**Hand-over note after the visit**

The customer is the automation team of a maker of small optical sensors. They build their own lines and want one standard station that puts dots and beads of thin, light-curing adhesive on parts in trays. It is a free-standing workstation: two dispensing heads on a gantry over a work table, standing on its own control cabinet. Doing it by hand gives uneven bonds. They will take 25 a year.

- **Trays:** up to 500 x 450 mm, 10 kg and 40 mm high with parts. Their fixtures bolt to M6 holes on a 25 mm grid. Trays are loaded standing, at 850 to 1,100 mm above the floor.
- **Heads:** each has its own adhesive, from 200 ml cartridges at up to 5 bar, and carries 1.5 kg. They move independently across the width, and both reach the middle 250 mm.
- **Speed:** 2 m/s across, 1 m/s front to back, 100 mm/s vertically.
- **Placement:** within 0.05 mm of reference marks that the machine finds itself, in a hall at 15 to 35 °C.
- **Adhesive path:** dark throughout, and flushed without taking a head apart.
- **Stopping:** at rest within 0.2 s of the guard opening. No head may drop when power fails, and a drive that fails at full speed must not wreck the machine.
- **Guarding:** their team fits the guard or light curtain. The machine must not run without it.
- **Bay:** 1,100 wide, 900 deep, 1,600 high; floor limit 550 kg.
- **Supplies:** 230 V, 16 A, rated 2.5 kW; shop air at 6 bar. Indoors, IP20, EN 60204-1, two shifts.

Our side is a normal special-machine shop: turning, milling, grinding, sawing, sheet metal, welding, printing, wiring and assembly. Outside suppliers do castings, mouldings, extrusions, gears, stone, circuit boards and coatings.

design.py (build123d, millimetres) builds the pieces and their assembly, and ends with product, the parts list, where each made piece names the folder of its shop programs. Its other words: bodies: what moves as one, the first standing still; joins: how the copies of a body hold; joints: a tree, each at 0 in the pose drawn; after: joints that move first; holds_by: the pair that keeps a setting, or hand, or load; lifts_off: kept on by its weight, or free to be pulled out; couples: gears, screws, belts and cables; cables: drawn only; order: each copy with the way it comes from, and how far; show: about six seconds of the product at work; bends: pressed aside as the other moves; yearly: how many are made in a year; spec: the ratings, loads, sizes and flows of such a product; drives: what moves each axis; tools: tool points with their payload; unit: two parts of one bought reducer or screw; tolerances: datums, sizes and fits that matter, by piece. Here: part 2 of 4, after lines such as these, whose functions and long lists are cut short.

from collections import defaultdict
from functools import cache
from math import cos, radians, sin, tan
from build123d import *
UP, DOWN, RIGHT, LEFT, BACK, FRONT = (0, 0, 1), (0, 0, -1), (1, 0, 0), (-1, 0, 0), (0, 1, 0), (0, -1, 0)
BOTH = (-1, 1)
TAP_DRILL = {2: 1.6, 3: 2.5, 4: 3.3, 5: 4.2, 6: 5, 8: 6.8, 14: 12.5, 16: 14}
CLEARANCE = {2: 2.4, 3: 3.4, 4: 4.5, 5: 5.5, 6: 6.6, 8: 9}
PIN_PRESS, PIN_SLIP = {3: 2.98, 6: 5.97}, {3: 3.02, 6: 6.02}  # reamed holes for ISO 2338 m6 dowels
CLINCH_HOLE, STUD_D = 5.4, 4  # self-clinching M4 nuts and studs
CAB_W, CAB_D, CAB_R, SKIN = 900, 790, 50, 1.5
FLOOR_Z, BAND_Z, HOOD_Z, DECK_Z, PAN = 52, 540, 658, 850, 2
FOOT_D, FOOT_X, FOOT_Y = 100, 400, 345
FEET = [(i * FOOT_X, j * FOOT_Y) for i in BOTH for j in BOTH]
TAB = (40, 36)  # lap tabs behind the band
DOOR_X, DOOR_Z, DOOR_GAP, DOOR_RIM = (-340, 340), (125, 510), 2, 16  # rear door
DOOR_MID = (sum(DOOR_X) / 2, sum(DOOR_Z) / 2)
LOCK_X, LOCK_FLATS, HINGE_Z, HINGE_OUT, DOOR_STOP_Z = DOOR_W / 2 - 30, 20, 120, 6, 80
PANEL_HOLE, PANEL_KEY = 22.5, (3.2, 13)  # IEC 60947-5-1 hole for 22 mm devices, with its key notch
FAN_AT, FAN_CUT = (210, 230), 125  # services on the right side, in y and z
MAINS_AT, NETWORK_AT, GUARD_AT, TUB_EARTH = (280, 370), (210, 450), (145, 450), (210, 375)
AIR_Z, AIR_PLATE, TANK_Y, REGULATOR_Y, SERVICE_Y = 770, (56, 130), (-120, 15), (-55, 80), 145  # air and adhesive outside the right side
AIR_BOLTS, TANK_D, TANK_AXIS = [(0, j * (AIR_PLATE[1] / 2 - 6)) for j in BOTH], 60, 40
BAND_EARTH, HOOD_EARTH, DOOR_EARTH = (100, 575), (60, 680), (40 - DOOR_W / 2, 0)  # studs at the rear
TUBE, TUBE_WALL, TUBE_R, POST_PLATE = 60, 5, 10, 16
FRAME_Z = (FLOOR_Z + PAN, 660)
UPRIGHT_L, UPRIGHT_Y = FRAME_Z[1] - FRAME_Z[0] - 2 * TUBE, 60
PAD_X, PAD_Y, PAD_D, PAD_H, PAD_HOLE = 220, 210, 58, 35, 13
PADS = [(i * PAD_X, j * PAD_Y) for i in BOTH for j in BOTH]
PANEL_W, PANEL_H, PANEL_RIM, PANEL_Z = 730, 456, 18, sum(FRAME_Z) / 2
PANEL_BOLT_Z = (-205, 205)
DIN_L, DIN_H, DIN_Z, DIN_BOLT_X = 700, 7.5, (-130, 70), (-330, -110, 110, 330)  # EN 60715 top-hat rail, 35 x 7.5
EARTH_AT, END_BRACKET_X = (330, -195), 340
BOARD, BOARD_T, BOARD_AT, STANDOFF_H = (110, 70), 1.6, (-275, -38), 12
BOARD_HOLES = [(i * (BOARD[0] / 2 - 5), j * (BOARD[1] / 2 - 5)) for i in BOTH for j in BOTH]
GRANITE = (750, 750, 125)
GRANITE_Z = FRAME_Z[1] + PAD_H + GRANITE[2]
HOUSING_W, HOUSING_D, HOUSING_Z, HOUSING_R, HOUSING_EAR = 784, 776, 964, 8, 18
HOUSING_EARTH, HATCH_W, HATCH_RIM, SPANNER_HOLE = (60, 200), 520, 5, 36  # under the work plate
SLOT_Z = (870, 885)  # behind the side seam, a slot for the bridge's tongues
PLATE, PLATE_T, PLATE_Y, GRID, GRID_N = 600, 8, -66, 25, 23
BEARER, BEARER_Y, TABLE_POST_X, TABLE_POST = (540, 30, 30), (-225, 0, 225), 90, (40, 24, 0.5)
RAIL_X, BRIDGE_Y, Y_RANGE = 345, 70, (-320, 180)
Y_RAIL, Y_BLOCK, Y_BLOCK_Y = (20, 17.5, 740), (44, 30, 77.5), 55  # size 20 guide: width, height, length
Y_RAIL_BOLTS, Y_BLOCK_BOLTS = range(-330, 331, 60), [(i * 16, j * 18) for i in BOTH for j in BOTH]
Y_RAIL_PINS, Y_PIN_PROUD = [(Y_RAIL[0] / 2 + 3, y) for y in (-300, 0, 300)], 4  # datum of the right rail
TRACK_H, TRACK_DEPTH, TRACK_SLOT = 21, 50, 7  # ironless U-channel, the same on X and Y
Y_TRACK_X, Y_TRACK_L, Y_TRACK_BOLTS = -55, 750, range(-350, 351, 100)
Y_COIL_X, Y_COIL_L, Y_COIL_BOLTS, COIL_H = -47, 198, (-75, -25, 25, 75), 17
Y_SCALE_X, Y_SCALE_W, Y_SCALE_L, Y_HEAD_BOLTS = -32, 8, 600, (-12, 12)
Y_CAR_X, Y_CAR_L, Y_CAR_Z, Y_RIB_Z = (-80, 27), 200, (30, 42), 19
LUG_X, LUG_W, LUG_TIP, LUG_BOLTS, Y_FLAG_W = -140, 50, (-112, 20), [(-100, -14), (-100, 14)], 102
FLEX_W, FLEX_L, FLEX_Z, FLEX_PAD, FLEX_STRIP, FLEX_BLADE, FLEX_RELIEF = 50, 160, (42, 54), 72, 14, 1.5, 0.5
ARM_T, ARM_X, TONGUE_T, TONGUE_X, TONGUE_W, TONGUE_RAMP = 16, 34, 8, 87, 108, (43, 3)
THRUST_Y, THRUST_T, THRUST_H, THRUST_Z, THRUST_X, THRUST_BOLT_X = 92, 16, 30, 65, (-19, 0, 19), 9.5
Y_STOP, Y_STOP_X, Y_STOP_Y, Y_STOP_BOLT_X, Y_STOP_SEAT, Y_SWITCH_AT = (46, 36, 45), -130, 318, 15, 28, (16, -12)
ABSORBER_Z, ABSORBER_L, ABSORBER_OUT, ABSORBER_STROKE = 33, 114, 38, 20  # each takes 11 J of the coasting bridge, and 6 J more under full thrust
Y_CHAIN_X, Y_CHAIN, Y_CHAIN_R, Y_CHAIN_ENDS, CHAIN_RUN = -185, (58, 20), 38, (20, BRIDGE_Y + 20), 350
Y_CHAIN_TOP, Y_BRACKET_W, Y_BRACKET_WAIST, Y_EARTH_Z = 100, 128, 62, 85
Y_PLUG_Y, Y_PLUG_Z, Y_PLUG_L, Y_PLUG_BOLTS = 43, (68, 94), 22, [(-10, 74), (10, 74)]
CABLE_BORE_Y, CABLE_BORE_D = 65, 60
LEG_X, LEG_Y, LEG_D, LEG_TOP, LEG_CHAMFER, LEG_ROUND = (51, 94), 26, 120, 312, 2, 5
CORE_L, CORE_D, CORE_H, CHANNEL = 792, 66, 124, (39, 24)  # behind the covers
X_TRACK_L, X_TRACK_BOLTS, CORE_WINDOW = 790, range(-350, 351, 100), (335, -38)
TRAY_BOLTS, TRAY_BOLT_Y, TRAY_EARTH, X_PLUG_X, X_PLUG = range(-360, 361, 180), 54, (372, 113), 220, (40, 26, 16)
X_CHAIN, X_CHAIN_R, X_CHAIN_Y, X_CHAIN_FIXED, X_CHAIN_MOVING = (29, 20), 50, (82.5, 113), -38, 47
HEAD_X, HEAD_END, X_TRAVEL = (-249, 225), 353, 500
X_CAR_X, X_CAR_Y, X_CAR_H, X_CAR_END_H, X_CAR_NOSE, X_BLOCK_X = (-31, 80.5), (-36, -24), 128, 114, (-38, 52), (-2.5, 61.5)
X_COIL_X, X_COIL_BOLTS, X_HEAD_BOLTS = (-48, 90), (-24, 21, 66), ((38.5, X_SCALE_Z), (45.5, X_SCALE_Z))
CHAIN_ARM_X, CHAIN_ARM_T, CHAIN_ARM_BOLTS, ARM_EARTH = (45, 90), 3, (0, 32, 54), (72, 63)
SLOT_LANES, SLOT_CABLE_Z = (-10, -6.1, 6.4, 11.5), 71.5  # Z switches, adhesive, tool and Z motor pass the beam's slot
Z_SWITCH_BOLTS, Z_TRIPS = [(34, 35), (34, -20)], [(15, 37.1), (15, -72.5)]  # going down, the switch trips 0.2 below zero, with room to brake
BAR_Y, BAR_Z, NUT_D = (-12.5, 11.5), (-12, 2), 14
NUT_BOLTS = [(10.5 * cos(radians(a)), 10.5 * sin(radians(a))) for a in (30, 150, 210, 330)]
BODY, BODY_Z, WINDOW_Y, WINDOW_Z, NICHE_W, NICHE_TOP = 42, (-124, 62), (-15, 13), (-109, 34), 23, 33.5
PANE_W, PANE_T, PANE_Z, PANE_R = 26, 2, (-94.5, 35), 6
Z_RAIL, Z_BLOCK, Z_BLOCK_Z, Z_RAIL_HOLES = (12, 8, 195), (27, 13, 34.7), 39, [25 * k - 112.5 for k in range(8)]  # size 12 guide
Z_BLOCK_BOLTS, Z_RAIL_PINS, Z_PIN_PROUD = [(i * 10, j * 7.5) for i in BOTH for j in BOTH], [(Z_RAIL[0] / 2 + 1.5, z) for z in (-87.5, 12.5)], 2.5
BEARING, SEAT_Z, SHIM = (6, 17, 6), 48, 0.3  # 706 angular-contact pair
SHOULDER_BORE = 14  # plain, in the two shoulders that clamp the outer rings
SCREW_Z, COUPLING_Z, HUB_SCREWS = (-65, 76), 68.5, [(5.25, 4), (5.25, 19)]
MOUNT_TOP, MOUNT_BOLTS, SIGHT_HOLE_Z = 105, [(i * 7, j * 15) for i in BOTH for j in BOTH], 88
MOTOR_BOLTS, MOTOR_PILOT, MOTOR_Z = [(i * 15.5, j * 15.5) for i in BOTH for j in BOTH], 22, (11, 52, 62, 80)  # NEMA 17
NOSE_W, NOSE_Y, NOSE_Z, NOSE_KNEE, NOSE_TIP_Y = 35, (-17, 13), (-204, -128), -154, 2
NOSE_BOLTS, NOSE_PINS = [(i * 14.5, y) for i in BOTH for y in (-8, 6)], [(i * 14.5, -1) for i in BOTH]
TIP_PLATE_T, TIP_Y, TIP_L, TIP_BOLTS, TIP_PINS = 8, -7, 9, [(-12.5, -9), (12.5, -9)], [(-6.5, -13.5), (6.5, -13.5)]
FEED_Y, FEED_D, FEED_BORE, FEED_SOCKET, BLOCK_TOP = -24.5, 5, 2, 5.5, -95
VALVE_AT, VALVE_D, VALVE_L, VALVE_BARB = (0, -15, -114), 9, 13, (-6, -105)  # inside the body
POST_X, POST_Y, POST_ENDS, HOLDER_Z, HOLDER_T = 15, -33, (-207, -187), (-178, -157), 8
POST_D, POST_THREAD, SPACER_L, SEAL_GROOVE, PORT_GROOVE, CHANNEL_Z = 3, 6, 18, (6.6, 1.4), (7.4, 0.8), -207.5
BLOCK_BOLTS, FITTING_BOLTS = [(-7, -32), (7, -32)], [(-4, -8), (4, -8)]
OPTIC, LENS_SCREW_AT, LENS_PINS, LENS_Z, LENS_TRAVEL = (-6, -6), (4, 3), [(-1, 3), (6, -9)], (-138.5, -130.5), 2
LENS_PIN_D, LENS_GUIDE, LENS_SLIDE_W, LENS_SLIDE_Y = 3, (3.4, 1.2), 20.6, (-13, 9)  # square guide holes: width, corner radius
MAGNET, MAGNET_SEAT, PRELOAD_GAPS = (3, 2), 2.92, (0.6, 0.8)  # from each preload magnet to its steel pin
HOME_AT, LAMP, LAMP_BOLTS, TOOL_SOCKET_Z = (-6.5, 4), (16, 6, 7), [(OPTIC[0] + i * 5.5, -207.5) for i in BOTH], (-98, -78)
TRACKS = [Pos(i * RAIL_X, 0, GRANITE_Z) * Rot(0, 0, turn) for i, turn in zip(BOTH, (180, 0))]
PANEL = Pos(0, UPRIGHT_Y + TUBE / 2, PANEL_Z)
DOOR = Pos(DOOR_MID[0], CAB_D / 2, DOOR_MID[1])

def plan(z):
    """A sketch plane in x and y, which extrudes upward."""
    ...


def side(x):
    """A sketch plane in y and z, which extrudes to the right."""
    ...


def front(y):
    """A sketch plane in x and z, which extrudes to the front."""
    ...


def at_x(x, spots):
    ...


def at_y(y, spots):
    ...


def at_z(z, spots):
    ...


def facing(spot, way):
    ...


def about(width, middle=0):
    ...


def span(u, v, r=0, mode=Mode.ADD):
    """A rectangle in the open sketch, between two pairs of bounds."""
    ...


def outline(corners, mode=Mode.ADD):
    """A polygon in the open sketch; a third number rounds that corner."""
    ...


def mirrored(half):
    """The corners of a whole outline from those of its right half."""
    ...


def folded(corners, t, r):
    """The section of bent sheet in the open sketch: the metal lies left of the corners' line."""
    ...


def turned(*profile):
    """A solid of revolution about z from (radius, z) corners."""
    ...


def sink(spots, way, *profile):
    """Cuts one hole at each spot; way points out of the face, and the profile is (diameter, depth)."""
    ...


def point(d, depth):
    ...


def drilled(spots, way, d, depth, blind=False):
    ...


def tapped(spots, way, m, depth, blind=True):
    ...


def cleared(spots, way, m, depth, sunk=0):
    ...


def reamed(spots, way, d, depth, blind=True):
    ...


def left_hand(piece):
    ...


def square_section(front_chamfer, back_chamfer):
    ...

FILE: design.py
def make_z_body():
    (z0, z1), h = BODY_Z, BODY / 2
    with BuildPart() as body:
        with BuildSketch(plan(z0)):
            square_section(2, 4)
        extrude(amount=z1 - z0)
        with BuildSketch(Plane.YZ):  # the nut bar passes through
            span(WINDOW_Y, WINDOW_Z, 4.5)
        extrude(amount=h, both=True, mode=Mode.SUBTRACT)
        with BuildSketch(front(-h)):  # opening behind the pane
            span(about(NICHE_W), (z0 - 10, NICHE_TOP), 5.5)
        extrude(amount=-8, mode=Mode.SUBTRACT)
        with BuildSketch(front(-h)):  # rebate of the pane
            span(about(PANE_W + 0.4), (z0 - 10, PANE_Z[1] + 0.2), PANE_R + 0.2)
        extrude(amount=-PANE_T, mode=Mode.SUBTRACT)
        with BuildSketch(plan(z0)):  # room for valve, camera and lens stepper
            span(about(NICHE_W), (-BODY, 9), 4.5)
        extrude(amount=WINDOW_Z[0] - z0 + 5, mode=Mode.SUBTRACT)
        sink([(0, 0, z1)], UP, (BEARING[1] + 1, 0), (BEARING[1], 0.5), (BEARING[1], z1 - SEAT_Z), (SHOULDER_BORE, z1 - SEAT_Z), (SHOULDER_BORE, z1 - WINDOW_Z[1]))
        tapped(at_z(z1, MOUNT_BOLTS), UP, 3, 8.5)
        drilled(at_z(z1, NOSE_BOLTS), UP, 5.5, z1 - WINDOW_Z[1] + 2)  # the key reaches the nose's screws
        cleared(at_z(z0, NOSE_BOLTS), DOWN, 3, WINDOW_Z[0] - z0 + 1)
        reamed(at_z(z0, NOSE_PINS), DOWN, PIN_SLIP[3], 5)
        tapped([(0, h, z) for z in Z_RAIL_HOLES[1:-1]], BACK, 3, h - WINDOW_Y[1])
        reamed(at_y(h, Z_RAIL_PINS), BACK, PIN_PRESS[3], h - WINDOW_Y[1], blind=False)  # datum of the rail
        tapped([(i * 15.5, -h, z) for i in BOTH for z in range(-87, 4, 30)], FRONT, 2, h + WINDOW_Y[0], blind=False)  # left free, for the user's accessories
        tapped(at_x(-h, Z_TRIPS), LEFT, 2, 7)  # the screws that trip the limit switches
    return body.part


def make_pane():
    """Shows the ball screw and its grease, and keeps fingers and splashes off it."""
    with BuildPart() as pane:
        with BuildSketch(front(PANE_T - BODY / 2)):
            outline(mirrored([(PANE_W / 2, PANE_Z[0], 1), (PANE_W / 2, PANE_Z[1], PANE_R)]))
        extrude(amount=PANE_T)
    return pane.part


def make_motor_mount():
    z0, spigot = BODY_Z[1], SEAT_Z + 2 * BEARING[2] + SHIM
    with BuildPart() as mount:
        with BuildSketch(plan(z0)):
            square_section(4, 4)
        extrude(amount=MOUNT_TOP - z0)
        with BuildSketch(plan(spigot)):  # centres the mount and clamps the outer rings
            Circle(BEARING[1] / 2 - 0.02)
        extrude(amount=z0 - spigot)
        sink([(0, 0, MOUNT_TOP)], UP, (MOTOR_PILOT + 1, 0), (MOTOR_PILOT, 0.5), (MOTOR_PILOT, 37), (SHOULDER_BORE, 37), (SHOULDER_BORE, MOUNT_TOP - spigot))
        cleared(at_z(MOUNT_TOP, MOUNT_BOLTS), UP, 3, MOUNT_TOP - z0, 20)
        tapped(at_z(MOUNT_TOP, MOTOR_BOLTS), UP, 3, 8.5)
        drilled([(-BODY / 2, 0, SIGHT_HOLE_Z)], LEFT, 5.5, BODY / 2)  # sight hole on the coupling
        drilled([(BODY / 2, y, COUPLING_Z + z) for y, z in HUB_SCREWS], RIGHT, 4.5, BODY / 2)  # in line with the coupling's two clamp screws
    return mount.part


def make_tool_plate():
    """Carries the whole tool, which comes off with four screws in the body's windows, and goes back on the nose's two pins."""
    z0, z1 = NOSE_Z[1], BODY_Z[0]
    with BuildPart() as plate:
        with BuildSketch(plan(z0)):
            span(about(BODY + 3), (-41, 18), 2)
        extrude(amount=z1 - z0)
        cleared(at_z(z1, NOSE_BOLTS + BLOCK_BOLTS + [(i * POST_X, POST_Y) for i in BOTH]), UP, 3, z1 - z0)
        drilled(at_z(z1, [OPTIC, (0, FEED_Y)]), UP, 5.5, z1 - z0)
        drilled(at_z(z1, [LENS_SCREW_AT, HOME_AT]), UP, 4.1, z1 - z0)
        reamed(at_z(z1, NOSE_PINS), UP, PIN_SLIP[3], z1 - z0, blind=False)
        reamed(at_z(z1, LENS_PINS), UP, PIN_PRESS[3], z1 - z0, blind=False)
    return plate.part


def make_nose():
    (y0, y1), (z0, z1), floor = NOSE_Y, NOSE_Z, LENS_Z[0] - LENS_TRAVEL - 0.5
    with BuildPart() as nose:
        with BuildSketch(Plane.YZ):
            outline([(y0, z0), (NOSE_TIP_Y, z0), (y1, NOSE_KNEE, 20), (y1, z1), (y0, z1)])
        extrude(amount=NOSE_W / 2, both=True)
        with BuildSketch(plan(floor)):  # lens chamber
            span(about(22), (-14, 10), 3.5)
        extrude(amount=z1 - floor, mode=Mode.SUBTRACT)
        drilled([(*OPTIC, floor)], UP, 6.6, floor - z0)
        tapped(at_z(z1, NOSE_BOLTS), UP, 3, 7.5)
        tapped(at_z(z0, TIP_BOLTS), DOWN, 3, 7.5)
        reamed(at_z(z1, NOSE_PINS), UP, PIN_PRESS[3], 8)
        reamed(at_z(z0, TIP_PINS), DOWN, PIN_PRESS[3], 5)
    return nose.part


def make_tip_plate():
    """Leads the fluid from the feed tube back to the nozzle."""
    z1, z0, end, x = NOSE_Z[0], NOSE_Z[0] - TIP_PLATE_T, FEED_Y - 5, NOSE_W / 2
    with BuildPart() as plate:
        with BuildSketch(plan(z0)):
            outline(mirrored([(4.5, end, 2), (4.5, NOSE_Y[0], 3.5), (x, NOSE_Y[0]), (x, NOSE_TIP_Y)]))
        extrude(amount=TIP_PLATE_T)
        cleared(at_z(z0, TIP_BOLTS), DOWN, 3, TIP_PLATE_T, 4)
        drilled([(*OPTIC, z0)], DOWN, 4.5, TIP_PLATE_T)
        reamed(at_z(z1, TIP_PINS), UP, PIN_SLIP[3], TIP_PLATE_T, blind=False)
        tapped(at_y(NOSE_TIP_Y, LAMP_BOLTS), BACK, 2, 5)
        tapped([(0, TIP_Y, z0)], DOWN, 3, 4.5)
        sink([(0, FEED_Y, z1)], UP, (FEED_D + 0.1, 0), (FEED_D + 0.1, 1.5), (2.5, 1.5), *point(2.5, 4.5))
        drilled([(0, end, CHANNEL_Z)], FRONT, 2.1, TIP_Y - end, blind=True)
        sink([(0, end, CHANNEL_Z)], FRONT, (3, 0), (3, 4), (TAP_DRILL[3], 4), *point(TAP_DRILL[3], 4.75))  # its plug comes out for cleaning
    return plate.part


def make_valve_block():
    """Leads the adhesive from the valve on its back down into the feed tube."""
    z0, h, (_, back, port) = BODY_Z[0], BODY / 2, VALVE_AT
    with BuildPart() as block:
        with BuildSketch(plan(z0)):
            outline(mirrored([(6.5, -36, 3.5), (9.5, -40, 1), (22, -40, 2), (22, -28, 2), (18, -25, 3.5), (18, -h - 0.2), (11, -h - 0.2, 0), (11, back, 1)]))
        extrude(amount=BLOCK_TOP - z0)
        tapped([VALVE_AT], BACK, 5, 5)
        drilled([VALVE_AT], BACK, *PORT_GROOVE)  # O-ring 5 x 1 under the valve
        drilled([VALVE_AT], BACK, 2.1, back - FEED_Y, blind=True)
        sink([(0, FEED_Y, z0)], DOWN, (SEAL_GROOVE[0], 0), SEAL_GROOVE, (FEED_D + 0.1, SEAL_GROOVE[1]), (FEED_D + 0.1, FEED_SOCKET), (2.5, FEED_SOCKET), *point(2.5, port - z0 + 1.2))  # O-ring 5 x 1
        tapped(at_z(z0, BLOCK_BOLTS + [(i * POST_X, POST_Y) for i in BOTH]), DOWN, 3, 7.5)
    return block.part


def post_length(end):
    return NOSE_Z[1] - SPACER_L + POST_THREAD - end


def holder_post(end):
    """Drawn rod, with M3 at the top for its spacer."""
    with BuildPart() as post:
        with BuildSketch():
            Circle(POST_D / 2)
        extrude(amount=-post_length(end))
    return post.part


def make_long_post():
    return holder_post(POST_ENDS[0])


def make_short_post():
    return holder_post(POST_ENDS[1])


def make_tube_holder():
    """Built about the feed tube; turned over for the left post."""
    y, t = POST_Y - FEED_Y, HOLDER_T
    with BuildPart() as holder:
        with BuildSketch(plan(-t / 2)):
            outline([(-7, y - 5, 3), (POST_X + 5, y - 5, 3), (POST_X + 5, y + 5, 3), (7, y + 5, 3.5), (7, 6.5, 5), (-7, 6.5, 5)])
        extrude(amount=t)
        drilled([(0, 0, t / 2)], UP, 8.1, t)
        drilled([(POST_X, y, t / 2)], UP, 3.1, t)
        tapped(at_z(t / 2, FITTING_BOLTS), UP, 2, t, blind=False)
        tapped([(POST_X, y - 5, 0)], FRONT, 3, 5, blind=False)
    return holder.part


FEED_L = BODY_Z[0] + FEED_SOCKET - (NOSE_Z[0] - 1.5) - 0.5


def make_feed_tube():
    with BuildPart() as tube:
        with BuildSketch():
            Circle(FEED_D / 2)
            Circle(FEED_BORE / 2, mode=Mode.SUBTRACT)
        extrude(amount=FEED_L)
    return tube.part


def preload_seats():
    """For the magnet beside each lens pin: its mouth in the slide's side, the way out, and its depth."""
    (vee, flat), z = LENS_PINS, sum(LENS_Z) / 2
    mouths = Vector(vee[0], LENS_SLIDE_Y[1], z), Vector(LENS_SLIDE_W / 2, flat[1], z)
    return [(mouth, way, (mouth - Vector(*pin, z)).length - LENS_PIN_D / 2 - gap) for mouth, way, pin, gap in zip(mouths, (BACK, RIGHT), LENS_PINS, PRELOAD_GAPS)]


def make_lens_slide():
    """The plastic nut of the M2 screw, which carries the lens. Two magnets draw it against its pins, so that it has no side play"""
    t, (width, r), (vee, flat) = LENS_Z[1] - LENS_Z[0], LENS_GUIDE, LENS_PINS
    aside = (LENS_PIN_D - width) / 2
    with BuildPart() as slide:
        with BuildSketch(plan(LENS_Z[0])):
            span(about(LENS_SLIDE_W), LENS_SLIDE_Y, 3.5)
            with Locations(Pos(*vee) * Rot(0, 0, 45) * Pos(aside, aside), Pos(*flat) * Pos(aside, 0)):  # the first pin guides in a vee, the second bears on a flat
                RectangleRounded(width, width, r, mode=Mode.SUBTRACT)
        extrude(amount=t)
        tapped([(*LENS_SCREW_AT, LENS_Z[1])], UP, 2, t, blind=False)
        reamed([(*OPTIC, LENS_Z[1])], UP, 5, t, blind=False)
        reamed([(*HOME_AT, LENS_Z[1])], UP, MAGNET_SEAT, MAGNET[1])  # for the magnet of the home sensor
        for mouth, way, depth in preload_seats():
            reamed([mouth], way, MAGNET_SEAT, depth)
    return slide.part


LENS_WIRE, LENS_THREAD_L, LENS_SCREW_L = 1.8, 12, 24


def make_lens_screw():
    """M2, rolled on wire"""
    with BuildPart() as screw:
        with BuildSketch(Plane.XZ):
            outline([(0, 0), (1, 0), (1, LENS_THREAD_L), (LENS_WIRE / 2, LENS_THREAD_L), (LENS_WIRE / 2, LENS_SCREW_L), (0, LENS_SCREW_L)])
        revolve(axis=Axis.Z)
    return screw.part


# ==== Bought parts, drawn simply to their catalogue sizes


def box(x, y, z):
    return Solid.make_box(x[1] - x[0], y[1] - y[0], z[1] - z[0], Plane((x[0], y[0], z[0])))


def ring(bore, d, z0, z1):
    return turned((bore / 2, z0), (d / 2, z0), (d / 2, z1), (bore / 2, z1))


def hexagon(flats, z0, z1):
    return Solid.extrude(Face(Wire.make_polygon([(flats / 3**0.5 * cos(radians(a)), flats / 3**0.5 * sin(radians(a)), z0) for a in range(0, 360, 60)])), (0, 0, z1 - z0))


HEAD_SIZES = {"ISO4762": {2: (3.8, 1.5), 3: (5.5, 2.5), 4: (7, 3), 5: (8.5, 4), 6: (10, 5), 8: (13, 6)}, "ISO7380": {3: (5.7, 2), 4: (7.6, 2.5), 5: (9.5, 3)}}


def make_screw(standard, m, length):
    (head, key), tip = HEAD_SIZES[standard][m], 0.12 * m
    high = m if standard == "ISO4762" else 0.55 * m
    crown = [(head / 2, 0.9 * m), (0.45 * head, high)] if standard == "ISO4762" else [(head / 2, 0.15 * high), (0.45 * head, 0.4 * high), (0.36 * head, 0.7 * high), (0.62 * key, high)]
    return turned((0, -length), (m / 2 - tip, -length), (m / 2, tip - length), (m / 2, 0), (head / 2, 0), *crown, (0, high)) - hexagon(key, 0.45 * high, high)


def make_set_screw(m, length):
    return turned((0, -length), (0.38 * m, -length), (m / 2, 0.12 * m - length), (m / 2, 0), (0, 0)) - hexagon(m / 2, -0.39 * m, 0)


def make_hex_screw(m, length, flats, high):
    return turned((0, -length), (0.38 * m, -length), (m / 2, 0.12 * m - length), (m / 2, 0), (0, 0)) + hexagon(flats, 0, high)


def make_dowel(d, length):
    return turned((0, 0), (0.4 * d, 0), (d / 2, 0.1 * d), (d / 2, length - 0.1 * d), (0.4 * d, length), (0, length))


def make_diamond_pin(d, length):
    """Its free half bears along y only, across the line to the round pin."""
    return make_dowel(d, length) - [box((i * d / 4, i * d)[::i], about(d), (length / 2, length)) for i in BOTH]


LUG_T, LUG_END = 1.5, (18, 0, 2.5)


def make_earth_lug():
    return ring(4.3, 9, 0, LUG_T) + box((4, 8), about(4), (0, LUG_T)) + box((8, LUG_END[0]), about(5), (0, 5))


def make_cable_tie_mount():
    """With its tie; the wire runs along x."""
    return box(about(19), about(19), (0, 0.8)) + (box(about(5), about(6), (0.8, 5.2)) - box(about(5), about(3.4), about(3.4, LUG_END[2])))


def make_earth_stud():
    return turned((0, 0), (STUD_D / 2, 0), (STUD_D / 2, 11.5), (1.55, 12), (0, 12))


def make_clinch_nut():
    return turned((2, -0.9), (CLINCH_HOLE / 2, -0.9), (CLINCH_HOLE / 2, 0), (3.95, 0), (3.95, 2), (2, 2))


def make_nut(m, flats, height):
    return hexagon(flats, 0, height) - ring(0, m, 0, height)


def make_levelling_foot():
    r = FOOT_D / 2
    with BuildPart() as foot:
        with BuildSketch(Plane.XZ):
            outline([(0, 0), (r, 0, 3), (r, 8, 4), (16, 24, 6), (8, 24), (8, 99), (7, 100), (0, 100)])
        revolve(axis=Axis.Z)
        add(hexagon(19, 24, 32))
    return foot.part


MOUNT_STUD, MOUNT_SPINDLE = TUBE + 18, PAD_H + GRANITE[2] + 22


def make_levelling_mount():
    """Its stud is bolted through the frame; a key in the top of its spindle lifts the plate under the granite. Drawn as set"""
    r = PAD_D / 2
    stud = [(0, -MOUNT_STUD), (5, -MOUNT_STUD), (6, 1 - MOUNT_STUD), (6, 0)]
    body = [(r, 0), (r, 20), (12, 20), (12, 25), (r, 25), (r, PAD_H)]
    return turned(*stud, *body, (8, PAD_H), (8, MOUNT_SPINDLE - 1), (7, MOUNT_SPINDLE), (0, MOUNT_SPINDLE)) - hexagon(8, MOUNT_SPINDLE - 8, MOUNT_SPINDLE)


def granite_inserts():
    """Thread size: places of the inserts that the granite is ordered with."""
    both = lambda spots: [tuple((Pos(0, 0, -GRANITE_Z) * track * Pos(x, y, 0)).position)[:2] for track in TRACKS for x, y in spots]
    stops = [(Y_STOP_X + i * Y_STOP_BOLT_X, j * Y_STOP_Y) for i in BOTH for j in BOTH]
    chains = [(i * (RAIL_X + Y_CHAIN_X) + x, Y_CHAIN_ENDS[0] + 6) for i in BOTH for x in about(Y_CHAIN[0] + 12)]
    posts = [(i * TABLE_POST_X, PLATE_Y + y) for i in BOTH for y in BEARER_Y]
    return {5: both([(0, y) for y in Y_RAIL_BOLTS]), 4: both([(Y_TRACK_X - 45, y) for y in Y_TRACK_BOLTS]) + chains, 6: both(stops), 8: posts}


def make_granite_base():
    with BuildPart() as granite:
        with BuildSketch():
            RectangleRounded(*GRANITE[:2], 10)
            with Locations(*[(i * (RAIL_X + Y_CHAIN_X), CABLE_BORE_Y) for i in BOTH]):
                Circle(CABLE_BORE_D / 2, mode=Mode.SUBTRACT)
            with Locations(*PADS):
                Circle(9, mode=Mode.SUBTRACT)
        extrude(amount=-GRANITE[2])
        drilled([(RAIL_X + x, y, 0) for x, y in Y_RAIL_PINS], UP, PIN_PRESS[6], 16 - Y_PIN_PROUD)
        for m, spots in granite_inserts().items():
            drilled(at_z(0, spots), UP, m, 3 * m)
    return granite.part


def rail_section(width, height, play=0):
    w, h = width / 2 + play, height + play
    outline(mirrored([(w, -play), (w, 0.4 * height + play), (w - 0.1 * width, 0.5 * height + play), (w - 0.1 * width, 0.65 * height - play), (w, 0.75 * height - play), (w, h)]))


def make_guide_rail(size, holes, m, sunk):
    """Along y, standing on z = 0."""
    width, height, length = size
    with BuildPart() as rail:
        with BuildSketch(Plane.XZ):
            rail_section(width, height)
        extrude(amount=length / 2, both=True)
        cleared([(0, y - (holes[0] + holes[-1]) / 2, height) for y in holes], UP, m, height, sunk)
    return rail.part


def make_guide_block(size, rail, gap, bolts, m, depth):
    width, height, length = size
    with BuildPart() as block:
        with BuildSketch(Plane.XZ):
            span(about(width), (gap, height))
        extrude(amount=0.35 * length, both=True)
        with BuildSketch(Plane.XZ):  # ball returns and wipers
            span(about(width - 1), (gap, height - 1), 1)
        extrude(amount=length / 2, both=True)
        with BuildSketch(Plane.XZ):
            rail_section(*rail[:2], play=0.03)
        extrude(amount=length, both=True, mode=Mode.SUBTRACT)
        drilled(at_z(height, bolts), UP, m, depth)
    return block.part


def make_y_block():
    """Its grease nipple stands out beyond the end of the carriage."""
    nipple = turned((0, 0), (2, 0), (2, 7), (3, 8), (3, 10), (1.5, 11.5), (0, 11.5))
    return make_guide_block(Y_BLOCK, Y_RAIL, 4.6, Y_BLOCK_BOLTS, 5, 8) + facing((0, Y_BLOCK[2] / 2, 24), BACK) * nipple


def make_y_track():
    x0, x1 = Y_TRACK_X - TRACK_DEPTH, Y_TRACK_X
    with BuildPart() as track:
        with BuildSketch(Plane.XZ):
            span((x0, x1), (0, TRACK_H))
            span((x0 + 10, x1), about(TRACK_SLOT, TRACK_H / 2), mode=Mode.SUBTRACT)
        extrude(amount=Y_TRACK_L / 2, both=True)
        cleared([(x0 + 5, y, TRACK_H) for y in Y_TRACK_BOLTS], UP, 4, TRACK_H, 5)
    return track.part


def make_y_coil():
    with BuildPart() as coil:
        with BuildSketch(Plane.XZ):
            span(about(14, Y_COIL_X), (Y_RIB_Z - COIL_H, Y_RIB_Z))
            span((Y_TRACK_X - 39, Y_COIL_X), about(TRACK_SLOT - 2, TRACK_H / 2))
        extrude(amount=Y_COIL_L / 2, both=True)
        drilled([(Y_COIL_X, y, Y_RIB_Z) for y in Y_COIL_BOLTS], UP, 4, 9)
    return coil.part


def make_y_read_head():
    with BuildPart() as head:
        add(box(about(14, Y_SCALE_X), about(36), (2, Y_RIB_Z)))
        drilled([(Y_SCALE_X, y, Y_RIB_Z) for y in Y_HEAD_BOLTS], UP, 3, 8)
    return head.part


def make_scale(width, length):
    return box(about(width), about(length), (0, 1.2))


def make_x_track():
    y0, y1 = CHANNEL[0] - TRACK_DEPTH, CHANNEL[0]
    with BuildPart() as track:
        with BuildSketch(Plane.YZ):
            span((y0, y1), about(TRACK_H))
            span((y0, y1 - 10), about(TRACK_SLOT), mode=Mode.SUBTRACT)
        extrude(amount=X_TRACK_L / 2, both=True)
        drilled([(x, y1, 0) for x in X_TRACK_BOLTS], BACK, 4, 9.5)
    return track.part


def make_x_coil():
    y = X_CAR_Y[1]
    with BuildPart() as coil:
        add([box(X_COIL_X, (y, y + 12), about(COIL_H)), box(X_COIL_X, (y + 12, y + 52), about(TRACK_SLOT - 2))])
        drilled([(x, y, 0) for x in X_COIL_BOLTS], FRONT, 4, 8)
    return coil.part


def make_x_read_head():
    """About the middle of its mounting face."""
    with BuildPart() as head:
        add(box(about(16), (0, -X_CAR_Y[1] - 2), about(8)))
        drilled([(x, 0, 0) for x in about(7)], FRONT, 3, 7)
    return head.part


def make_right_slot_seal():
    """A strip brush inside the housing's wall."""
    x, low, root, tongue = HOUSING_W / 2 - SKIN, SLOT_Z[0] + 0.3, SLOT_Z[1] + 12, GRANITE_Z + FLEX_Z[1] + TONGUE_T
    with BuildPart() as seal:
        with BuildSketch(Plane.XZ):
            span((x - 5, x), (root, root + 12))
            outline([(x - 1.3, root), (x - 1.3 - SKIN, root), (x, low), (x + SKIN, low)])
        extrude(amount=HOUSING_D / 2 - HOUSING_EAR - 1, both=True)
        with BuildSketch(side(x)):
            span(about(TONGUE_W + 2, BRIDGE_Y + LEG_Y), (SLOT_Z[0], tongue + 0.5))
        extrude(amount=5, both=True, mode=Mode.SUBTRACT)
    return seal.part


def make_left_slot_seal():
    return left_hand(make_right_slot_seal())


def make_limit_switch(length):
    """Senses steel that passes under it, 4 from its tip; the slot for its screw sets it by 2 each way."""
    with BuildPart() as switch:
        add(box(about(8), (-7, length - 7), (0, 8)))
        with BuildSketch():
            SlotCenterToCenter(4, 3.2, rotation=90)
        extrude(amount=8, mode=Mode.SUBTRACT)
    return switch.part


def make_cable_clip():
    """Its foot lies under a screw at the origin, between two loops."""
    z = SLOT_CABLE_Z - X_CAR_H / 2 - CHAIN_ARM_T
    loops = [(SLOT_LANES[0] - 1.6, SLOT_LANES[1] + 2.1), (SLOT_LANES[2] - 2.6, SLOT_LANES[3] + 2.6)]
    walls = [box((x0 - 0.8, x1 + 0.8), about(10), (0, z + 3.5)) - box((x0, x1), about(10), about(5.4, z)) for x0, x1 in loops]
    return box((loops[0][1], loops[1][0]), about(10), (0, 1)) + walls - ring(0, CLEARANCE[3], 0, 1)


def make_buffer(length):
    return turned((0, -5.5), (2, -5.5), (2, 0), (7.5, 0), (7.5, length - 3), (5, length), (0, length))


def make_shock_absorber():
    """Its cap's face is z = 0."""
    neck = 8 + ABSORBER_STROKE
    return turned((0, 0), (6, 0), (6, -8), (2, -8), (2, -neck), (6, -neck), (7, -neck - 1), (7, 1 - ABSORBER_L), (6, -ABSORBER_L), (0, -ABSORBER_L))


def y_plug_threads():
    return [(0, y, z) for y, z in Y_PLUG_BOLTS]


def make_y_plug():
    with BuildPart() as plug:
        add(box((0, Y_PLUG_L), about(34), Y_PLUG_Z))
        drilled(y_plug_threads(), LEFT, 4, 7)
    return plug.part


def x_plug_bolts(k):
    return [(BOTH[k] * X_PLUG_X + u, X_CHAIN_Y[k]) for u in about(X_PLUG[0] - 12)]

def make_x_plug():
    with BuildPart() as plug:
        add(box(about(X_PLUG[0]), about(X_PLUG[1]), (0, X_PLUG[2])))
        drilled([(u, 0, 0) for u in about(X_PLUG[0] - 12)], DOWN, 4, 5.5)
    return plug.part


ANCHOR_T = 5


def chain_bolts(chain):
    return about(chain[0] - 16)


def x_chain_anchors(k):
    return [((1, -1)[k] * (X_CHAIN_FIXED + 20), X_CHAIN_Y[k] + v) for v in chain_bolts(X_CHAIN)]


def chain_bend(fixed, moving):
    return (CHAIN_RUN + fixed + moving) / 2


def make_cable_chain(size, r, fixed, moving, ears=False):
    """Its lower run lies on z = 0 and leads toward +x from the fixed end."""
    (width, high), bend = size, chain_bend(fixed, moving)
    top = 2 * r + high

    def loop(wall):
        with BuildSketch(Plane.XZ.offset(wall - width / 2)) as band:
            with Locations((bend, top / 2)):
                Circle(top / 2 - wall)
                Circle(top / 2 - high + wall, mode=Mode.SUBTRACT)
            span((bend - top, bend), (0, top), mode=Mode.SUBTRACT)
            span((fixed, bend), (wall, high - wall))
            span((moving, bend), (top - high + wall, top - wall))
        return extrude(band.sketch, amount=width - 2 * wall, mode=Mode.PRIVATE)

    with BuildPart() as chain:
        add(loop(0))
        add(loop(2.5), mode=Mode.SUBTRACT)
        gaps = [(x, 0) for x in range(round(fixed) + 36, round(bend) - 12, 20)] + [(x, top - high) for x in range(round(moving) + 36, round(bend) - 12, 20)]
        add([box((x, x + 11), about(width - 5), (z, z + high)) for x, z in gaps], mode=Mode.SUBTRACT)
        with Locations(Plane((bend, 0, top / 2), RIGHT, FRONT)), PolarLocations(r, 6, -75, 180):
            Box(high + 2, 11, width - 5, mode=Mode.SUBTRACT)
        if ears:
            add(box((fixed - 12, fixed), about(width + 24), (0, 2.5)))
            drilled([(fixed - 6, v, 2.5) for v in about(width + 12)], UP, 4.5, 2.5)
        else:
            add(box(about(12, fixed + 20), about(width), (0, ANCHOR_T)))
            drilled([(fixed + 20, v, 0) for v in chain_bolts(size)], DOWN, 4, ANCHOR_T)
    return chain.part


def make_chain_end(size, t):
    """The moving end of a chain, with the comb that the cables are tied to; it hangs under z = 0."""
    with BuildPart() as end:
        with BuildSketch():
            span((-20, 12), about(size[0]), 1)
            with Locations((-16, 0)), GridLocations(1, 6.5, 1, size[0] // 8):
                Rectangle(8, 3, mode=Mode.SUBTRACT)
        extrude(amount=-t)
        drilled([(0, v, 0) for v in chain_bolts(size)], UP, 4, t)
    return end.part


def x_chain_ends(k):
    return X_CHAIN_FIXED, (1, -1)[k] * HEAD_X[k] + X_CHAIN_MOVING


Y_CHAIN_SHAPE = Y_CHAIN, Y_CHAIN_R, -Y_CHAIN_ENDS[0], -Y_CHAIN_ENDS[1]
X_CHAIN_SHAPES = [(X_CHAIN, X_CHAIN_R, *x_chain_ends(k)) for k in (0, 1)]
Y_CHAIN_END_T = Y_CHAIN_TOP - 2 * Y_CHAIN_R - Y_CHAIN[1]
X_CHAIN_END_T = (X_CAR_H + CORE_H) / 2 - 2 * X_CHAIN_R - X_CHAIN[1]


def make_ball_screw():
    z0, z1 = SCREW_Z
    return turned((0, z0), (3.5, z0), (4, z0 + 0.5), (4, SEAT_Z), (3, SEAT_Z), (3, SEAT_Z + 18), (2, SEAT_Z + 18), (2, z1 - 0.5), (1.6, z1), (0, z1))


def make_ball_nut():
    with BuildPart() as nut:
        with BuildSketch(plan(BAR_Z[1])):
            Circle(13.5)
            Rectangle(27, 18, mode=Mode.INTERSECT)
        extrude(amount=4)
        add(ring(0, NUT_D, BAR_Z[0], BAR_Z[1]))
        drilled([(0, 0, BAR_Z[1] + 4)], UP, 8.1, 20)
        cleared(at_z(BAR_Z[1] + 4, NUT_BOLTS), UP, 3, 4)
    return nut.part


def make_bearing_inner():
    return turned((3, 0), (4.6, 0), (4.6, 1.2), (5.6, 1.2), (5.6, 4.8), (4.6, 4.8), (4.6, 6), (3, 6))


def make_bearing_outer():
    return turned((8.5, 0), (8.5, 6), (5.2, 6), (5.2, 4.83), (5.63, 4.83), (5.63, 1.17), (5.2, 1.17), (5.2, 0))


def make_bearing_locknut():
    """Its collar bears on the inner ring only."""
    return ring(BEARING[0], 9.2, 0, 0.5) + (ring(BEARING[0], 12, 0.5, 5.5) & box(about(10), about(12), (0, 6)))


def make_coupling():
    folds = [corner for z in (8.5, 10.5, 12.5) for corner in ((6.5, z), (6.5, z + 0.8), (8, z + 0.8), (8, z + 2))]
    sockets = [facing((0, y, z), RIGHT) * (ring(0, 4, 3, 8) + hexagon(1.5, 1.8, 3)) for y, z in HUB_SCREWS]  # of the two clamp screws
    return turned((2, 0), (8, 0), (8, 8.5), *folds, (8, 23), (2.5, 23), (2.5, 13), (5, 13), (5, 9), (2, 9)) - sockets


def motor_slice(z0, z1, corner, bore):
    with BuildPart() as part:
        with BuildSketch(plan(z0)):
            square_section(corner, corner)
            Circle(bore / 2, mode=Mode.SUBTRACT)
        extrude(amount=z1 - z0)
        drilled(at_z(z1, MOTOR_BOLTS), UP, 3.3, z1 - z0)
    return part.part


def make_motor_front():
    return motor_slice(0, MOTOR_Z[0], 4, 5.1) + ring(5.1, MOTOR_PILOT - 0.04, -2, 0)


def make_motor_stator():
    return motor_slice(*MOTOR_Z[:2], 6.5, 24.6)


def make_motor_rear():
    return motor_slice(*MOTOR_Z[1:3], 4, 5.1) + box(about(30), (BODY / 2, 31), (MOTOR_Z[2] - 7, MOTOR_Z[2]))


def make_motor_cap():
    z0, z1 = MOTOR_Z[2:]
    with BuildPart() as cap:
        with BuildSketch(plan(z0)):
            span(about(44), (-22, 38), 2)
        extrude(amount=z1 - z0)
        with BuildSketch(plan(z1)):
            span(about(36), (-20, 29))
        extrude(amount=2)
        with BuildSketch(plan(z1)), Locations((0, 4.5)), GridLocations(5.5, 1, 7, 1):  # cooling fins
            Rectangle(3, 49)
        extrude(amount=4)
        with BuildSketch(plan(z0)):  # feet in the chamfers of the flange
            for i in BOTH:
                outline([(i * 22, -20), (i * 22, -16.5), (i * 16.5, -22), (i * 20, -22)])
        extrude(amount=-2.5)
        drilled([(0, 0, z0)], DOWN, 24, 14)
        cleared(at_z(z1 + 4, MOTOR_BOLTS), UP, 3, z1 + 4 - z0, z1 + 3 - z0)
    return cap.part


def make_motor_rotor():
    """Shaft, magnets, and the disc of brake and encoder in the cap."""
    a, b, c, _ = MOTOR_Z
    return turned((0, -22), (2.5, -22), (2.5, a + 0.1), (12, a + 0.1), (12, b - 0.1), (2.5, b - 0.1), (2.5, c + 4), (11, c + 4), (11, c + 10), (0, c + 10))


def make_rail_stop_pin():
    return turned((0, -4), (2.7, -4), (3.01, -3.5), (3.01, 0), (2, 0), (2, 3.5), (3, 3.5), (3, 4.5), (0, 4.5))


def make_dispensing_valve():
    barb, rise = VALVE_BARB[0] - VALVE_AT[1], VALVE_BARB[1] - VALVE_AT[2]
    with BuildPart() as valve:
        with BuildSketch():
            outline([(0, -4), (2.5, -4), (2.5, 0), (VALVE_D / 2, 0), (VALVE_D / 2, VALVE_L), (0, VALVE_L)])
        revolve(axis=Axis.Y)
        with BuildSketch(), Locations((0, barb)):
            Circle(1.4)
        extrude(amount=rise)
        drilled([(0, -4, 0)], FRONT, 1.5, barb + 4.5)
        drilled([(0, barb, rise)], UP, 1.5, rise)
    return valve.part


def make_camera_lamp():
    """Its slanted window shines under the tip plate, on the spot that the camera sees."""
    (width, depth, high), y, z = LAMP, NOSE_TIP_Y, NOSE_Z[0] - TIP_PLATE_T
    with BuildPart() as lamp:
        with BuildSketch(side(OPTIC[0])):
            outline([(y, z), (y + depth - 2, z - 3), (y + depth, z - 3), (y + depth, z + high), (y, z + high)])
        extrude(amount=width / 2, both=True)
        cleared(at_y(y + depth, LAMP_BOLTS), BACK, 2, depth)
    return lamp.part


def make_fitting_body():
    with BuildPart() as body:
        add([ring(0, 8, -HOLDER_T + 1, 0), ring(0, 10, 0, 8)])
        with BuildSketch():
            span(about(12), (FITTING_BOLTS[0][1] - 2.5, 0), 2)
        extrude(amount=1)
        drilled([(0, 0, 8)], UP, FEED_D, 16)
        cleared(at_z(1, FITTING_BOLTS), UP, 2, 1)
    return body.part


def make_post_spacer():
    return turned((0, 10), (1.2, 10), (1.5, 9.7), (1.5, 0), (2.5, 0), (2.5, -SPACER_L), (1.5, -SPACER_L), (1.5, POST_THREAD - SPACER_L), (0, POST_THREAD - SPACER_L))


def make_nozzle():
    return turned((0.5, 3.5), (1.5, 3.5), (1.5, 0), (2.7, 0), (2.7, -5), (0.7, -TIP_L), (0.25, -TIP_L), (0.25, -5), (0.5, -4))


def make_lens():
    """Two barbs hold it in the slide, against its flange."""
    barbs = [corner for z in (1.5, 4.5) for corner in ((2.5, z), (2.55, z), (2.5, z + 1.5))]
    return turned((0, -0.5), (3, -0.5), (3, 0), (2.5, 0), *barbs, (2.3, 7), (0, 7))


def make_lens_stepper():
    return turned((1.05, -3), (2, -3), (2, 0), (4, 0), (4, 11), (0, 11), (0, 9.05), (2.05, 9.05), (2.05, 0.95), (1.05, 0.95))


def make_thrust_screw():
    """Its ball swivels, and bears with a flat."""
    with BuildPart() as screw:
        add(make_set_screw(6, THRUST_T + 1))
        add(turned((0, -THRUST_T - 2), (1.6, -THRUST_T - 2), (2, -THRUST_T - 1), (0, -THRUST_T - 1)))
    return screw.part


def make_panel_device(*head, reach):
    """Goes through a sheet at z = 0, where its key lies in the notch, and takes a nut behind it."""
    return turned((0, -reach), (11, -reach), (11, 0), *head, (0, head[-1][1])) + box(about(PANEL_KEY[0] - 0.3), (10, PANEL_KEY[1] - 0.3), (0.1 - SKIN, 0))


def air_bracket():
    """The plate on which each air unit is screwed to the skin, at z = 0; y points up."""
    with BuildPart() as bracket:
        with BuildSketch():
            RectangleRounded(*AIR_PLATE, 4)
        extrude(amount=PAN)
        cleared(at_z(PAN, AIR_BOLTS), UP, 4, PAN)
    return bracket.part


def upright_body(out, *profile):
    """A turned body that stands along y, so far out from the skin."""
    return facing((0, 0, out), BACK) * turned(*profile)


def make_adhesive_tank():
    r = TANK_D / 2
    tank = upright_body(TANK_AXIS, (0, -60), (4, -60), (4, -52), (r - 6, -48), (r, -42), (r, 36), (r + 1, 36), (r + 1, 50), (4, 50), (4, 58), (0, 58))
    return air_bracket() + box(about(30), about(60), (PAN, TANK_AXIS)) + tank


def make_air_regulator():
    knob = upright_body(24, (0, 0), (15, 0), (15, 30), (12, 34), (12, 50), (0, 50))
    return air_bracket() + box(about(40), (-30, 10), (PAN, 44)) + knob + Pos(0, -10, 0) * ring(0, 40, 44, 62)


def make_air_service_unit():
    bowl = upright_body(24, (0, -52), (3, -52), (3, -44), (12, -42), (16, -34), (16, 0), (0, 0))
    return air_bracket() + box(about(44), (-5, 35), (PAN, 46)) + box(about(22), (35, 52), (12, 42)) + bowl


def make_gland(m, bore, flats, dome, high):
    """Cable gland, with its thread below z = 0."""
    neck = m / 2 - 0.4
    body = turned((bore / 2, -8), (m / 2, -8), (m / 2, 0), (neck, 3.5), (neck, 5.5), (dome / 2, 5.5), (dome / 2, high - 6), (neck, high), (bore / 2, high))
    return body + (hexagon(flats, 0, 3.5) - ring(0, bore, 0, 3.5))


def make_filter_fan():
    with BuildPart() as fan:
        with BuildSketch():
            RectangleRounded(150, 150, 8)
        extrude(amount=6)
        with BuildSketch():
            RectangleRounded(FAN_CUT - 0.6, FAN_CUT - 0.6, 3)
        extrude(amount=-60)
        with BuildSketch(Plane.XZ):  # snap hooks
            outline(mirrored([(FAN_CUT / 2 + 0.5, -SKIN), (FAN_CUT / 2 - 1, -8)]))
        extrude(amount=10, both=True)
        drilled([(0, 0, -60)], DOWN, 116, 60)
        with BuildSketch(plan(6)), GridLocations(1, 10, 1, 11):
            Rectangle(110, 6)
        extrude(amount=-6, mode=Mode.SUBTRACT)
    return fan.part


def make_hinge_half(upper):
    """The lower half, with the pin, is welded to the skin, the upper one to the door."""
    z = (0, 30) if upper else (-30, 0)
    half = ring(0, 2 * HINGE_OUT - 1, *z) + box((2, 30) if upper else (-30, -2), (-HINGE_OUT, 3 - HINGE_OUT), z)
    return half - ring(0, 6.1, 0, 24) if upper else half + ring(0, 6, 0, 22)


def make_lock_housing():
    flats = [box(about(30), about(4, j * (LOCK_FLATS / 2 + 2)), (-16, 0)) for j in BOTH]
    return turned((6.05, -16), (11, -16), (11, 0), (14, 0), (13, 4), (8.1, 4), (8.1, 0), (6.05, 0)) - flats


def make_lock_insert():
    return turned((0, -16.1), (6, -16.1), (6, 0), (8, 0), (8, 3), (0, 3)) + box(about(8), about(8), (-19, -16.1)) - ring(0, 5, -19, -6) - box(about(2), about(12), (1, 3))


def make_lock_cam():
    """The ramps on its nose draw the door in from 2.5 ajar, against the rubber pad."""
    with BuildPart() as cam:
        add(box((-10, 46), about(18), (-19.1, -16.1)))
        with BuildSketch(side(36)):
            outline(mirrored([(9, -16.1), (9, -SKIN - 2.5), (2, -SKIN)]))
        extrude(amount=10)
        add(box(about(8.05), about(8.05), (-20, -16)), mode=Mode.SUBTRACT)
    return cam.part


def make_din_rail():
    with BuildPart() as rail:
        with BuildSketch(Plane.YZ):
            folded([(DIN_H - 1, 17.5), (DIN_H - 1, 13.5), (0, 13.5), (0, -13.5), (DIN_H - 1, -13.5), (DIN_H - 1, -17.5)], 1, 0.5)
        extrude(amount=DIN_L / 2, both=True)
        cleared([(x, 1, 0) for x in DIN_BOLT_X], BACK, 4, 1)
    return rail.part


def make_din_unit(width, height, depth):
    """Snaps over the lips of a top-hat rail, whose face is y = 0."""
    with BuildPart() as unit:
        with BuildSketch(Plane.YZ):
            half = [(0, 17.55), (-1.05, 17.55), (-1.05, 16.9), (-3.5, 18), (-3.5, height / 2), (depth - 14, height / 2), (depth - 14, height / 2 - 12), (depth, height / 2 - 12)]
            outline(half + [(y, -z) for y, z in reversed(half)])
        extrude(amount=width / 2, both=True)
    return unit.part


# ==== Where every copy stands, in the order in which it is fitted

PLACES, BODIES, JOINS, SCREWS = defaultdict(list), defaultdict(list), [], {}
CAP, BUTTON = "ISO4762", "ISO7380"


def turn(frame, way):
    """A direction of the frame, as the product sees it."""
    return [round(v, 6) + 0.0 for v in (frame * Pos(*way)).position - frame.position]


def join(how, these, those):
    JOINS.extend([a, b, how] for a in these for b in those)


def join_pairs(how, these, those):
    JOINS.extend([a, b, how] for a, b in zip(these, those))


class Group:
    """Steps of assembly, for pieces that belong to one body and are placed in one frame unless told otherwise."""

    def __init__(self, name, body="base", frame=Location()):
        self.name, self.body, self.frame, self.steps = name, body, frame, []

    def copies(self, piece, places=(Location(),), body=None):
        names = [f"{piece}-{len(PLACES[piece]) + k + 1}" for k in range(len(places))]
        PLACES[piece] += [self.frame * place for place in places]
        BODIES[body or self.body] += names
        return names

    def step(self, names, way, travel):
        """Without a travel, way is a list of moves from the place outward."""
        self.steps.append({"put": names, **({"from": turn(self.frame, way), "travel": travel} if travel else {"path": [turn(self.frame, move) for move in way]})})
        return names

    def put(self, piece, way, travel, places=(Location(),), body=None):
        return self.step(self.copies(piece, places, body), way, travel)

    def screw(self, standard, m, length, spots, way, body=None, bright=False, path=None):
        piece = f"{'Stainless ' if bright else ''}{'cap' if standard == CAP else 'button'} screw M{m}x{length}".capitalize().replace(" m", " M")
        piece += ", thread lock" * (standard == BUTTON or (m, length) == (4, 12))
        SCREWS[piece] = standard, m, length
        return self.put(piece, path or way, 0 if path else length + 12, [facing(spot, way) for spot in spots], body)

    def sub(self, name, body=None, frame=None):
        """A group that is built aside, and then taken in."""
        return Group(name, body or self.body, self.frame if frame is None else frame)

    def on(self, body, frame):
        """The same steps go on, with another body and frame."""
        view = self.sub(self.name, body, frame)
        view.steps = self.steps
        return view

    def take(self, group, way, travel):
        self.steps.append({"group": group.name, "steps": group.steps})
        self.step(["@" + group.name], way, travel)


# Units on the two DIN rails: rail, width, height, depth, grams, what is ordered, x of each copy
DIN_UNITS = {
    "Terminal block": (0, 70, 50, 45, 160, "terminal block set with earth terminals, 230 V 24 A", [300]),
    "Circuit breaker": (0, 36, 85, 70, 240, "circuit breaker 2-pole 230 V 16 A", [243]),
    "Mains filter": (0, 45, 100, 80, 400, "mains filter 230 V 16 A", [198]),
    "Contactor": (0, 45, 80, 90, 350, "contactor 25 A with mirror contact, coil 24 V with suppressor diode", [100, 148]),
    "Safety relay": (0, 23, 100, 110, 200, "safety relay 24 V for a stop button and a guard, with monitored reset, instant contacts and contacts delayed by 0.3 s", [60]),
    "Logic supply": (0, 63, 125, 115, 1000, "power supply 230 V to 24 V 10 A 240 W", [8]),
    "Circuit protector": (0, 18, 90, 80, 90, "electronic circuit protector 24 V, six channels of 1 to 10 A", [-40]),
    "Z supply": (0, 85, 125, 125, 1600, "power supply 230 V to 24 V 20 A 480 W", [-100]),
    "Z breaker": (0, 36, 85, 70, 240, "DC circuit breaker 24 V, two channels of 8 A", [-170]),
    "IO module": (0, 70, 100, 70, 250, "EtherCAT input and output module 24 V, 16 in, 16 time-stamped outputs of 0.5 A", [-228]),
    "Serial terminal": (0, 12, 100, 70, 60, "EtherCAT serial terminal 24 V, RS-485 master, 115 kbit/s", [-269.5]),
    "Tool terminal": (0, 25, 70, 50, 50, "terminal block set, 16 ways with a USB socket", [-292, -320]),
    "Motor supply": (1, 110, 125, 130, 2400, "power supply 230 V to 72 V 13 A 960 W, 150% for 4 s, for parallel use", [160, 279]),
    "Braking resistor": (1, 40, 140, 80, 500, "braking chopper with resistor 72 V 100 W and thermal cut-out", [78]),
    "Drive breaker": (1, 72, 85, 70, 480, "DC circuit breaker 72 V, four channels of 6 A, curve C, common feed 40 A", [17]),
    "Servo drive": (1, 45, 150, 120, 700, "servo drive 72 V, 5 A continuous, 15 A peak, with safe torque off", [-188, -44, -140, -92]),
    "Motion controller": (1, 90, 120, 100, 800, "8-axis EtherCAT motion controller 24 V 12 W, with vision software, two USB ports and two hybrid ports of 10 A", [-270]),
}


def earth_seat(spot, inward, toward):
    """An earth point on the inner face of a sheet; its lug points toward the wire."""
    return Plane(spot, toward, inward).location


def rear_earth(x, z):
    return earth_seat((x, CAB_D / 2 - SKIN, z), FRONT, DOWN)


PANEL_STUD, DOOR_STUD = earth_seat((EARTH_AT[0], PAN, EARTH_AT[1]), BACK, LEFT), earth_seat((DOOR_EARTH[0], -SKIN, DOOR_EARTH[1]), FRONT, DOWN)
DOOR_TIE, TUB_TIE = DOOR_STUD * Pos(45, 0, 0), rear_earth(DOOR_X[0] - 25, DOOR_MID[1] - 45)  # they hold the earth wire's loop over the hinge
HOUSING_STUD, TUB_STUD = earth_seat((*HOUSING_EARTH, HOUSING_Z - SKIN), DOWN, RIGHT), earth_seat((CAB_W / 2 - SKIN, *TUB_EARTH), LEFT, DOWN)
Y_STUD, TRAY_STUD = earth_seat((LUG_X + PAN, 0, Y_EARTH_Z), RIGHT, DOWN), earth_seat((*TRAY_EARTH, -CORE_H / 2), UP, LEFT)


def arm_stud(s):
    return earth_seat((s * ARM_EARTH[0], ARM_EARTH[1], X_CAR_H / 2 + CHAIN_ARM_T), UP, (-s, 0, 0))


def right_wall(y, z, out=0):
    """A seat outside the cabinet's right side, with its y upward."""
    return Plane((CAB_W / 2 + out, y, z), BACK, RIGHT).location


def fit_earth(group, sheet, seat, t=SKIN):
    on = group.on(group.body, group.frame * seat)
    join("press", on.put("Earth stud", DOWN, 20, [Pos(0, 0, -t)]), sheet)
    on.put("Earth lug", UP, 14)
    on.put("Nut M4", UP, 14, [Pos(0, 0, LUG_T)])


def fit_frame(machine):
    frame, (z0, z1) = machine.sub("frame"), FRAME_Z
    levels = z0 + TUBE / 2, z1 - TUBE / 2
    feet = frame.put("Post plate", UP, 20, [Pos(x, y, z0) for x, y in FEET])
    posts = frame.put("Frame post", UP, 20, [Pos(x, y, (z0 + z1) / 2) for x, y in FEET])
    join_pairs("weld", feet, posts)  # MAG fillets throughout
    join_pairs("weld", frame.put("Post plate", UP, 20, [Pos(x, y, z1 - POST_PLATE) for x, y in FEET]), posts)
    longs = {}
    for j in BOTH:
        longs[j] = frame.put("Long rail", (0, j, 0), 80, [Pos(0, j * FOOT_Y, z) for z in levels])
        join("weld", longs[j], [post for post, (x, y) in zip(posts, FEET) if y * j > 0])
    for i in BOTH:
        outer = frame.put("Cross rail", (i, 0, 0), 80, [Pos(i * FOOT_X, 0, z) for z in levels])
        join("weld", outer, [post for post, (x, y) in zip(posts, FEET) if x * i > 0])
        inner = [name for z, way in zip(levels, (DOWN, UP)) for name in frame.put("Cross rail", way, 80, [Pos(i * PAD_X, 0, z)])]
        for j in BOTH:
            join_pairs("weld", inner, longs[j])
        join("weld", frame.put("Panel upright", (i, 0, 0), 260, [Pos(i * PAD_X, UPRIGHT_Y, PANEL_Z)]), inner)

    panel = machine.sub("electrical panel", frame=PANEL)
    sheet = panel.put("Electrical panel", BACK, 20)
    studs = [(BOARD_AT[0] + x, BOARD_AT[1] + z) for x, z in BOARD_HOLES]
    join("press", panel.put("Standoff", BACK, 20, [facing(spot, BACK) for spot in at_y(0, studs)]), sheet)
    join("press", panel.put("Clinch nut M4", FRONT, 10, [facing((x, 0, z), FRONT) for x in DIN_BOLT_X for z in DIN_Z]), sheet)
    rails = panel.put("DIN rail", BACK, 20, [Pos(0, PAN, z) for z in DIN_Z])
    panel.screw(BUTTON, 4, 6, [(x, PAN + 1, z) for x in DIN_BOLT_X for z in DIN_Z], BACK)
    fit_earth(panel, sheet, PANEL_STUD, PAN)
    panel.put("Tool board", BACK, 20, [Plane((BOARD_AT[0], STANDOFF_H, BOARD_AT[1]), LEFT, BACK).location])
    panel.screw(BUTTON, 3, 8, at_y(STANDOFF_H + BOARD_T, studs), BACK)
    for piece, (row, *_, xs) in DIN_UNITS.items():
        join("snap", panel.put(piece, BACK, 20, [Pos(x, PAN + DIN_H, DIN_Z[row]) for x in xs]), [rails[row]])
    for rail, z in zip(rails, DIN_Z):
        join("snap", panel.put("End bracket", BACK, 20, [Pos(i * END_BRACKET_X, PAN + DIN_H, z) for i in BOTH]), [rail])
    frame.take(panel, BACK, FOOT_Y)
    frame.screw(BUTTON, 5, 10, [(i * PAD_X, PANEL.position.Y + PAN, PANEL_Z + z) for i in BOTH for z in PANEL_BOLT_Z], BACK)
    frame.put("Levelling mount", UP, MOUNT_STUD + 10, [Pos(x, y, z1) for x, y in PADS])
    frame.put("Washer M12", DOWN, 30, [facing((x, y, z1 - TUBE), DOWN) for x, y in PADS])
    frame.put("Nut M12", DOWN, 30, [facing((x, y, z1 - TUBE - 2.5), DOWN) for x, y in PADS])
    return frame


def lap_tabs(group, skin, z):
    for way, reach in ((FRONT, CAB_D), (BACK, CAB_D), (LEFT, CAB_W), (RIGHT, CAB_W)):
        inward, along = -Vector(way), Vector(way).cross(Vector(UP))
        spots = [Vector(way) * (reach / 2 - SKIN) + along * (k * 270) + Vector(0, 0, z) for k in BOTH]
        join("weld", group.put("Lap tab", tuple(inward), 10, [Plane(spot, along, inward).location for spot in spots]), skin)  # spot welds


def through_sheet(group, piece, seat, nut, path=((-60, 0, 0),)):
    """A device that a nut holds in a hole of the right side."""
    group.put(piece, RIGHT, 60, [seat])
    group.put(nut, path, 0, [seat * facing((0, 0, -SKIN), DOWN)])


def fit_door(machine, skin):
    leaf = machine.on("door", DOOR)
    door = leaf.put("Rear door", BACK, 30)
    for j in BOTH:
        pivot = [Pos(DOOR_X[0] + DOOR_GAP / 2, CAB_D / 2 + HINGE_OUT, DOOR_MID[1] + j * HINGE_Z)]
        halves = machine.step(machine.copies("Hinge pin half", pivot) + machine.copies("Hinge eye half", pivot, "door"), BACK, 20)
        join_pairs("weld", halves, skin + door)
    fit_earth(leaf, door, DOOR_STUD)
    join("glue", leaf.put("Cable tie mount", FRONT, 10, [DOOR_TIE]), door)


def fit_lock(machine):
    lock, from_above = machine.on("lock", DOOR * Plane((LOCK_X, 0, 0), RIGHT, BACK).location), [(0, 0, -90), (0, -420, 0)]
    lock.step(lock.copies("Lock housing", body="door") + lock.copies("Lock insert"), UP, 30)
    lock.put("Locknut M22", from_above, 0, [facing((0, 0, -SKIN), DOWN)], "door")
    lock.put("Lock cam", from_above, 0)
    lock.screw(BUTTON, 5, 10, [(0, 0, -19.1)], DOWN, path=from_above)


def fit_door_stop(machine, skin):
    """A tab on a packing tab, with a rubber pad that the locked door squeezes."""
    seat = lambda x, deep: [Plane((DOOR_X[1] + x, CAB_D / 2 - deep * SKIN, DOOR_MID[1] + DOOR_STOP_Z), UP, FRONT).location]
    packing = machine.put("Lap tab", FRONT, 10, seat(TAB[1] / 2 + 1, 1))
    join("weld", packing, skin)
    tab = machine.put("Lap tab", FRONT, 10, seat(0, 2))
    join("weld", tab, packing)
    join("glue", machine.put("Door pad", BACK, 10, seat(-11, 2)), tab)
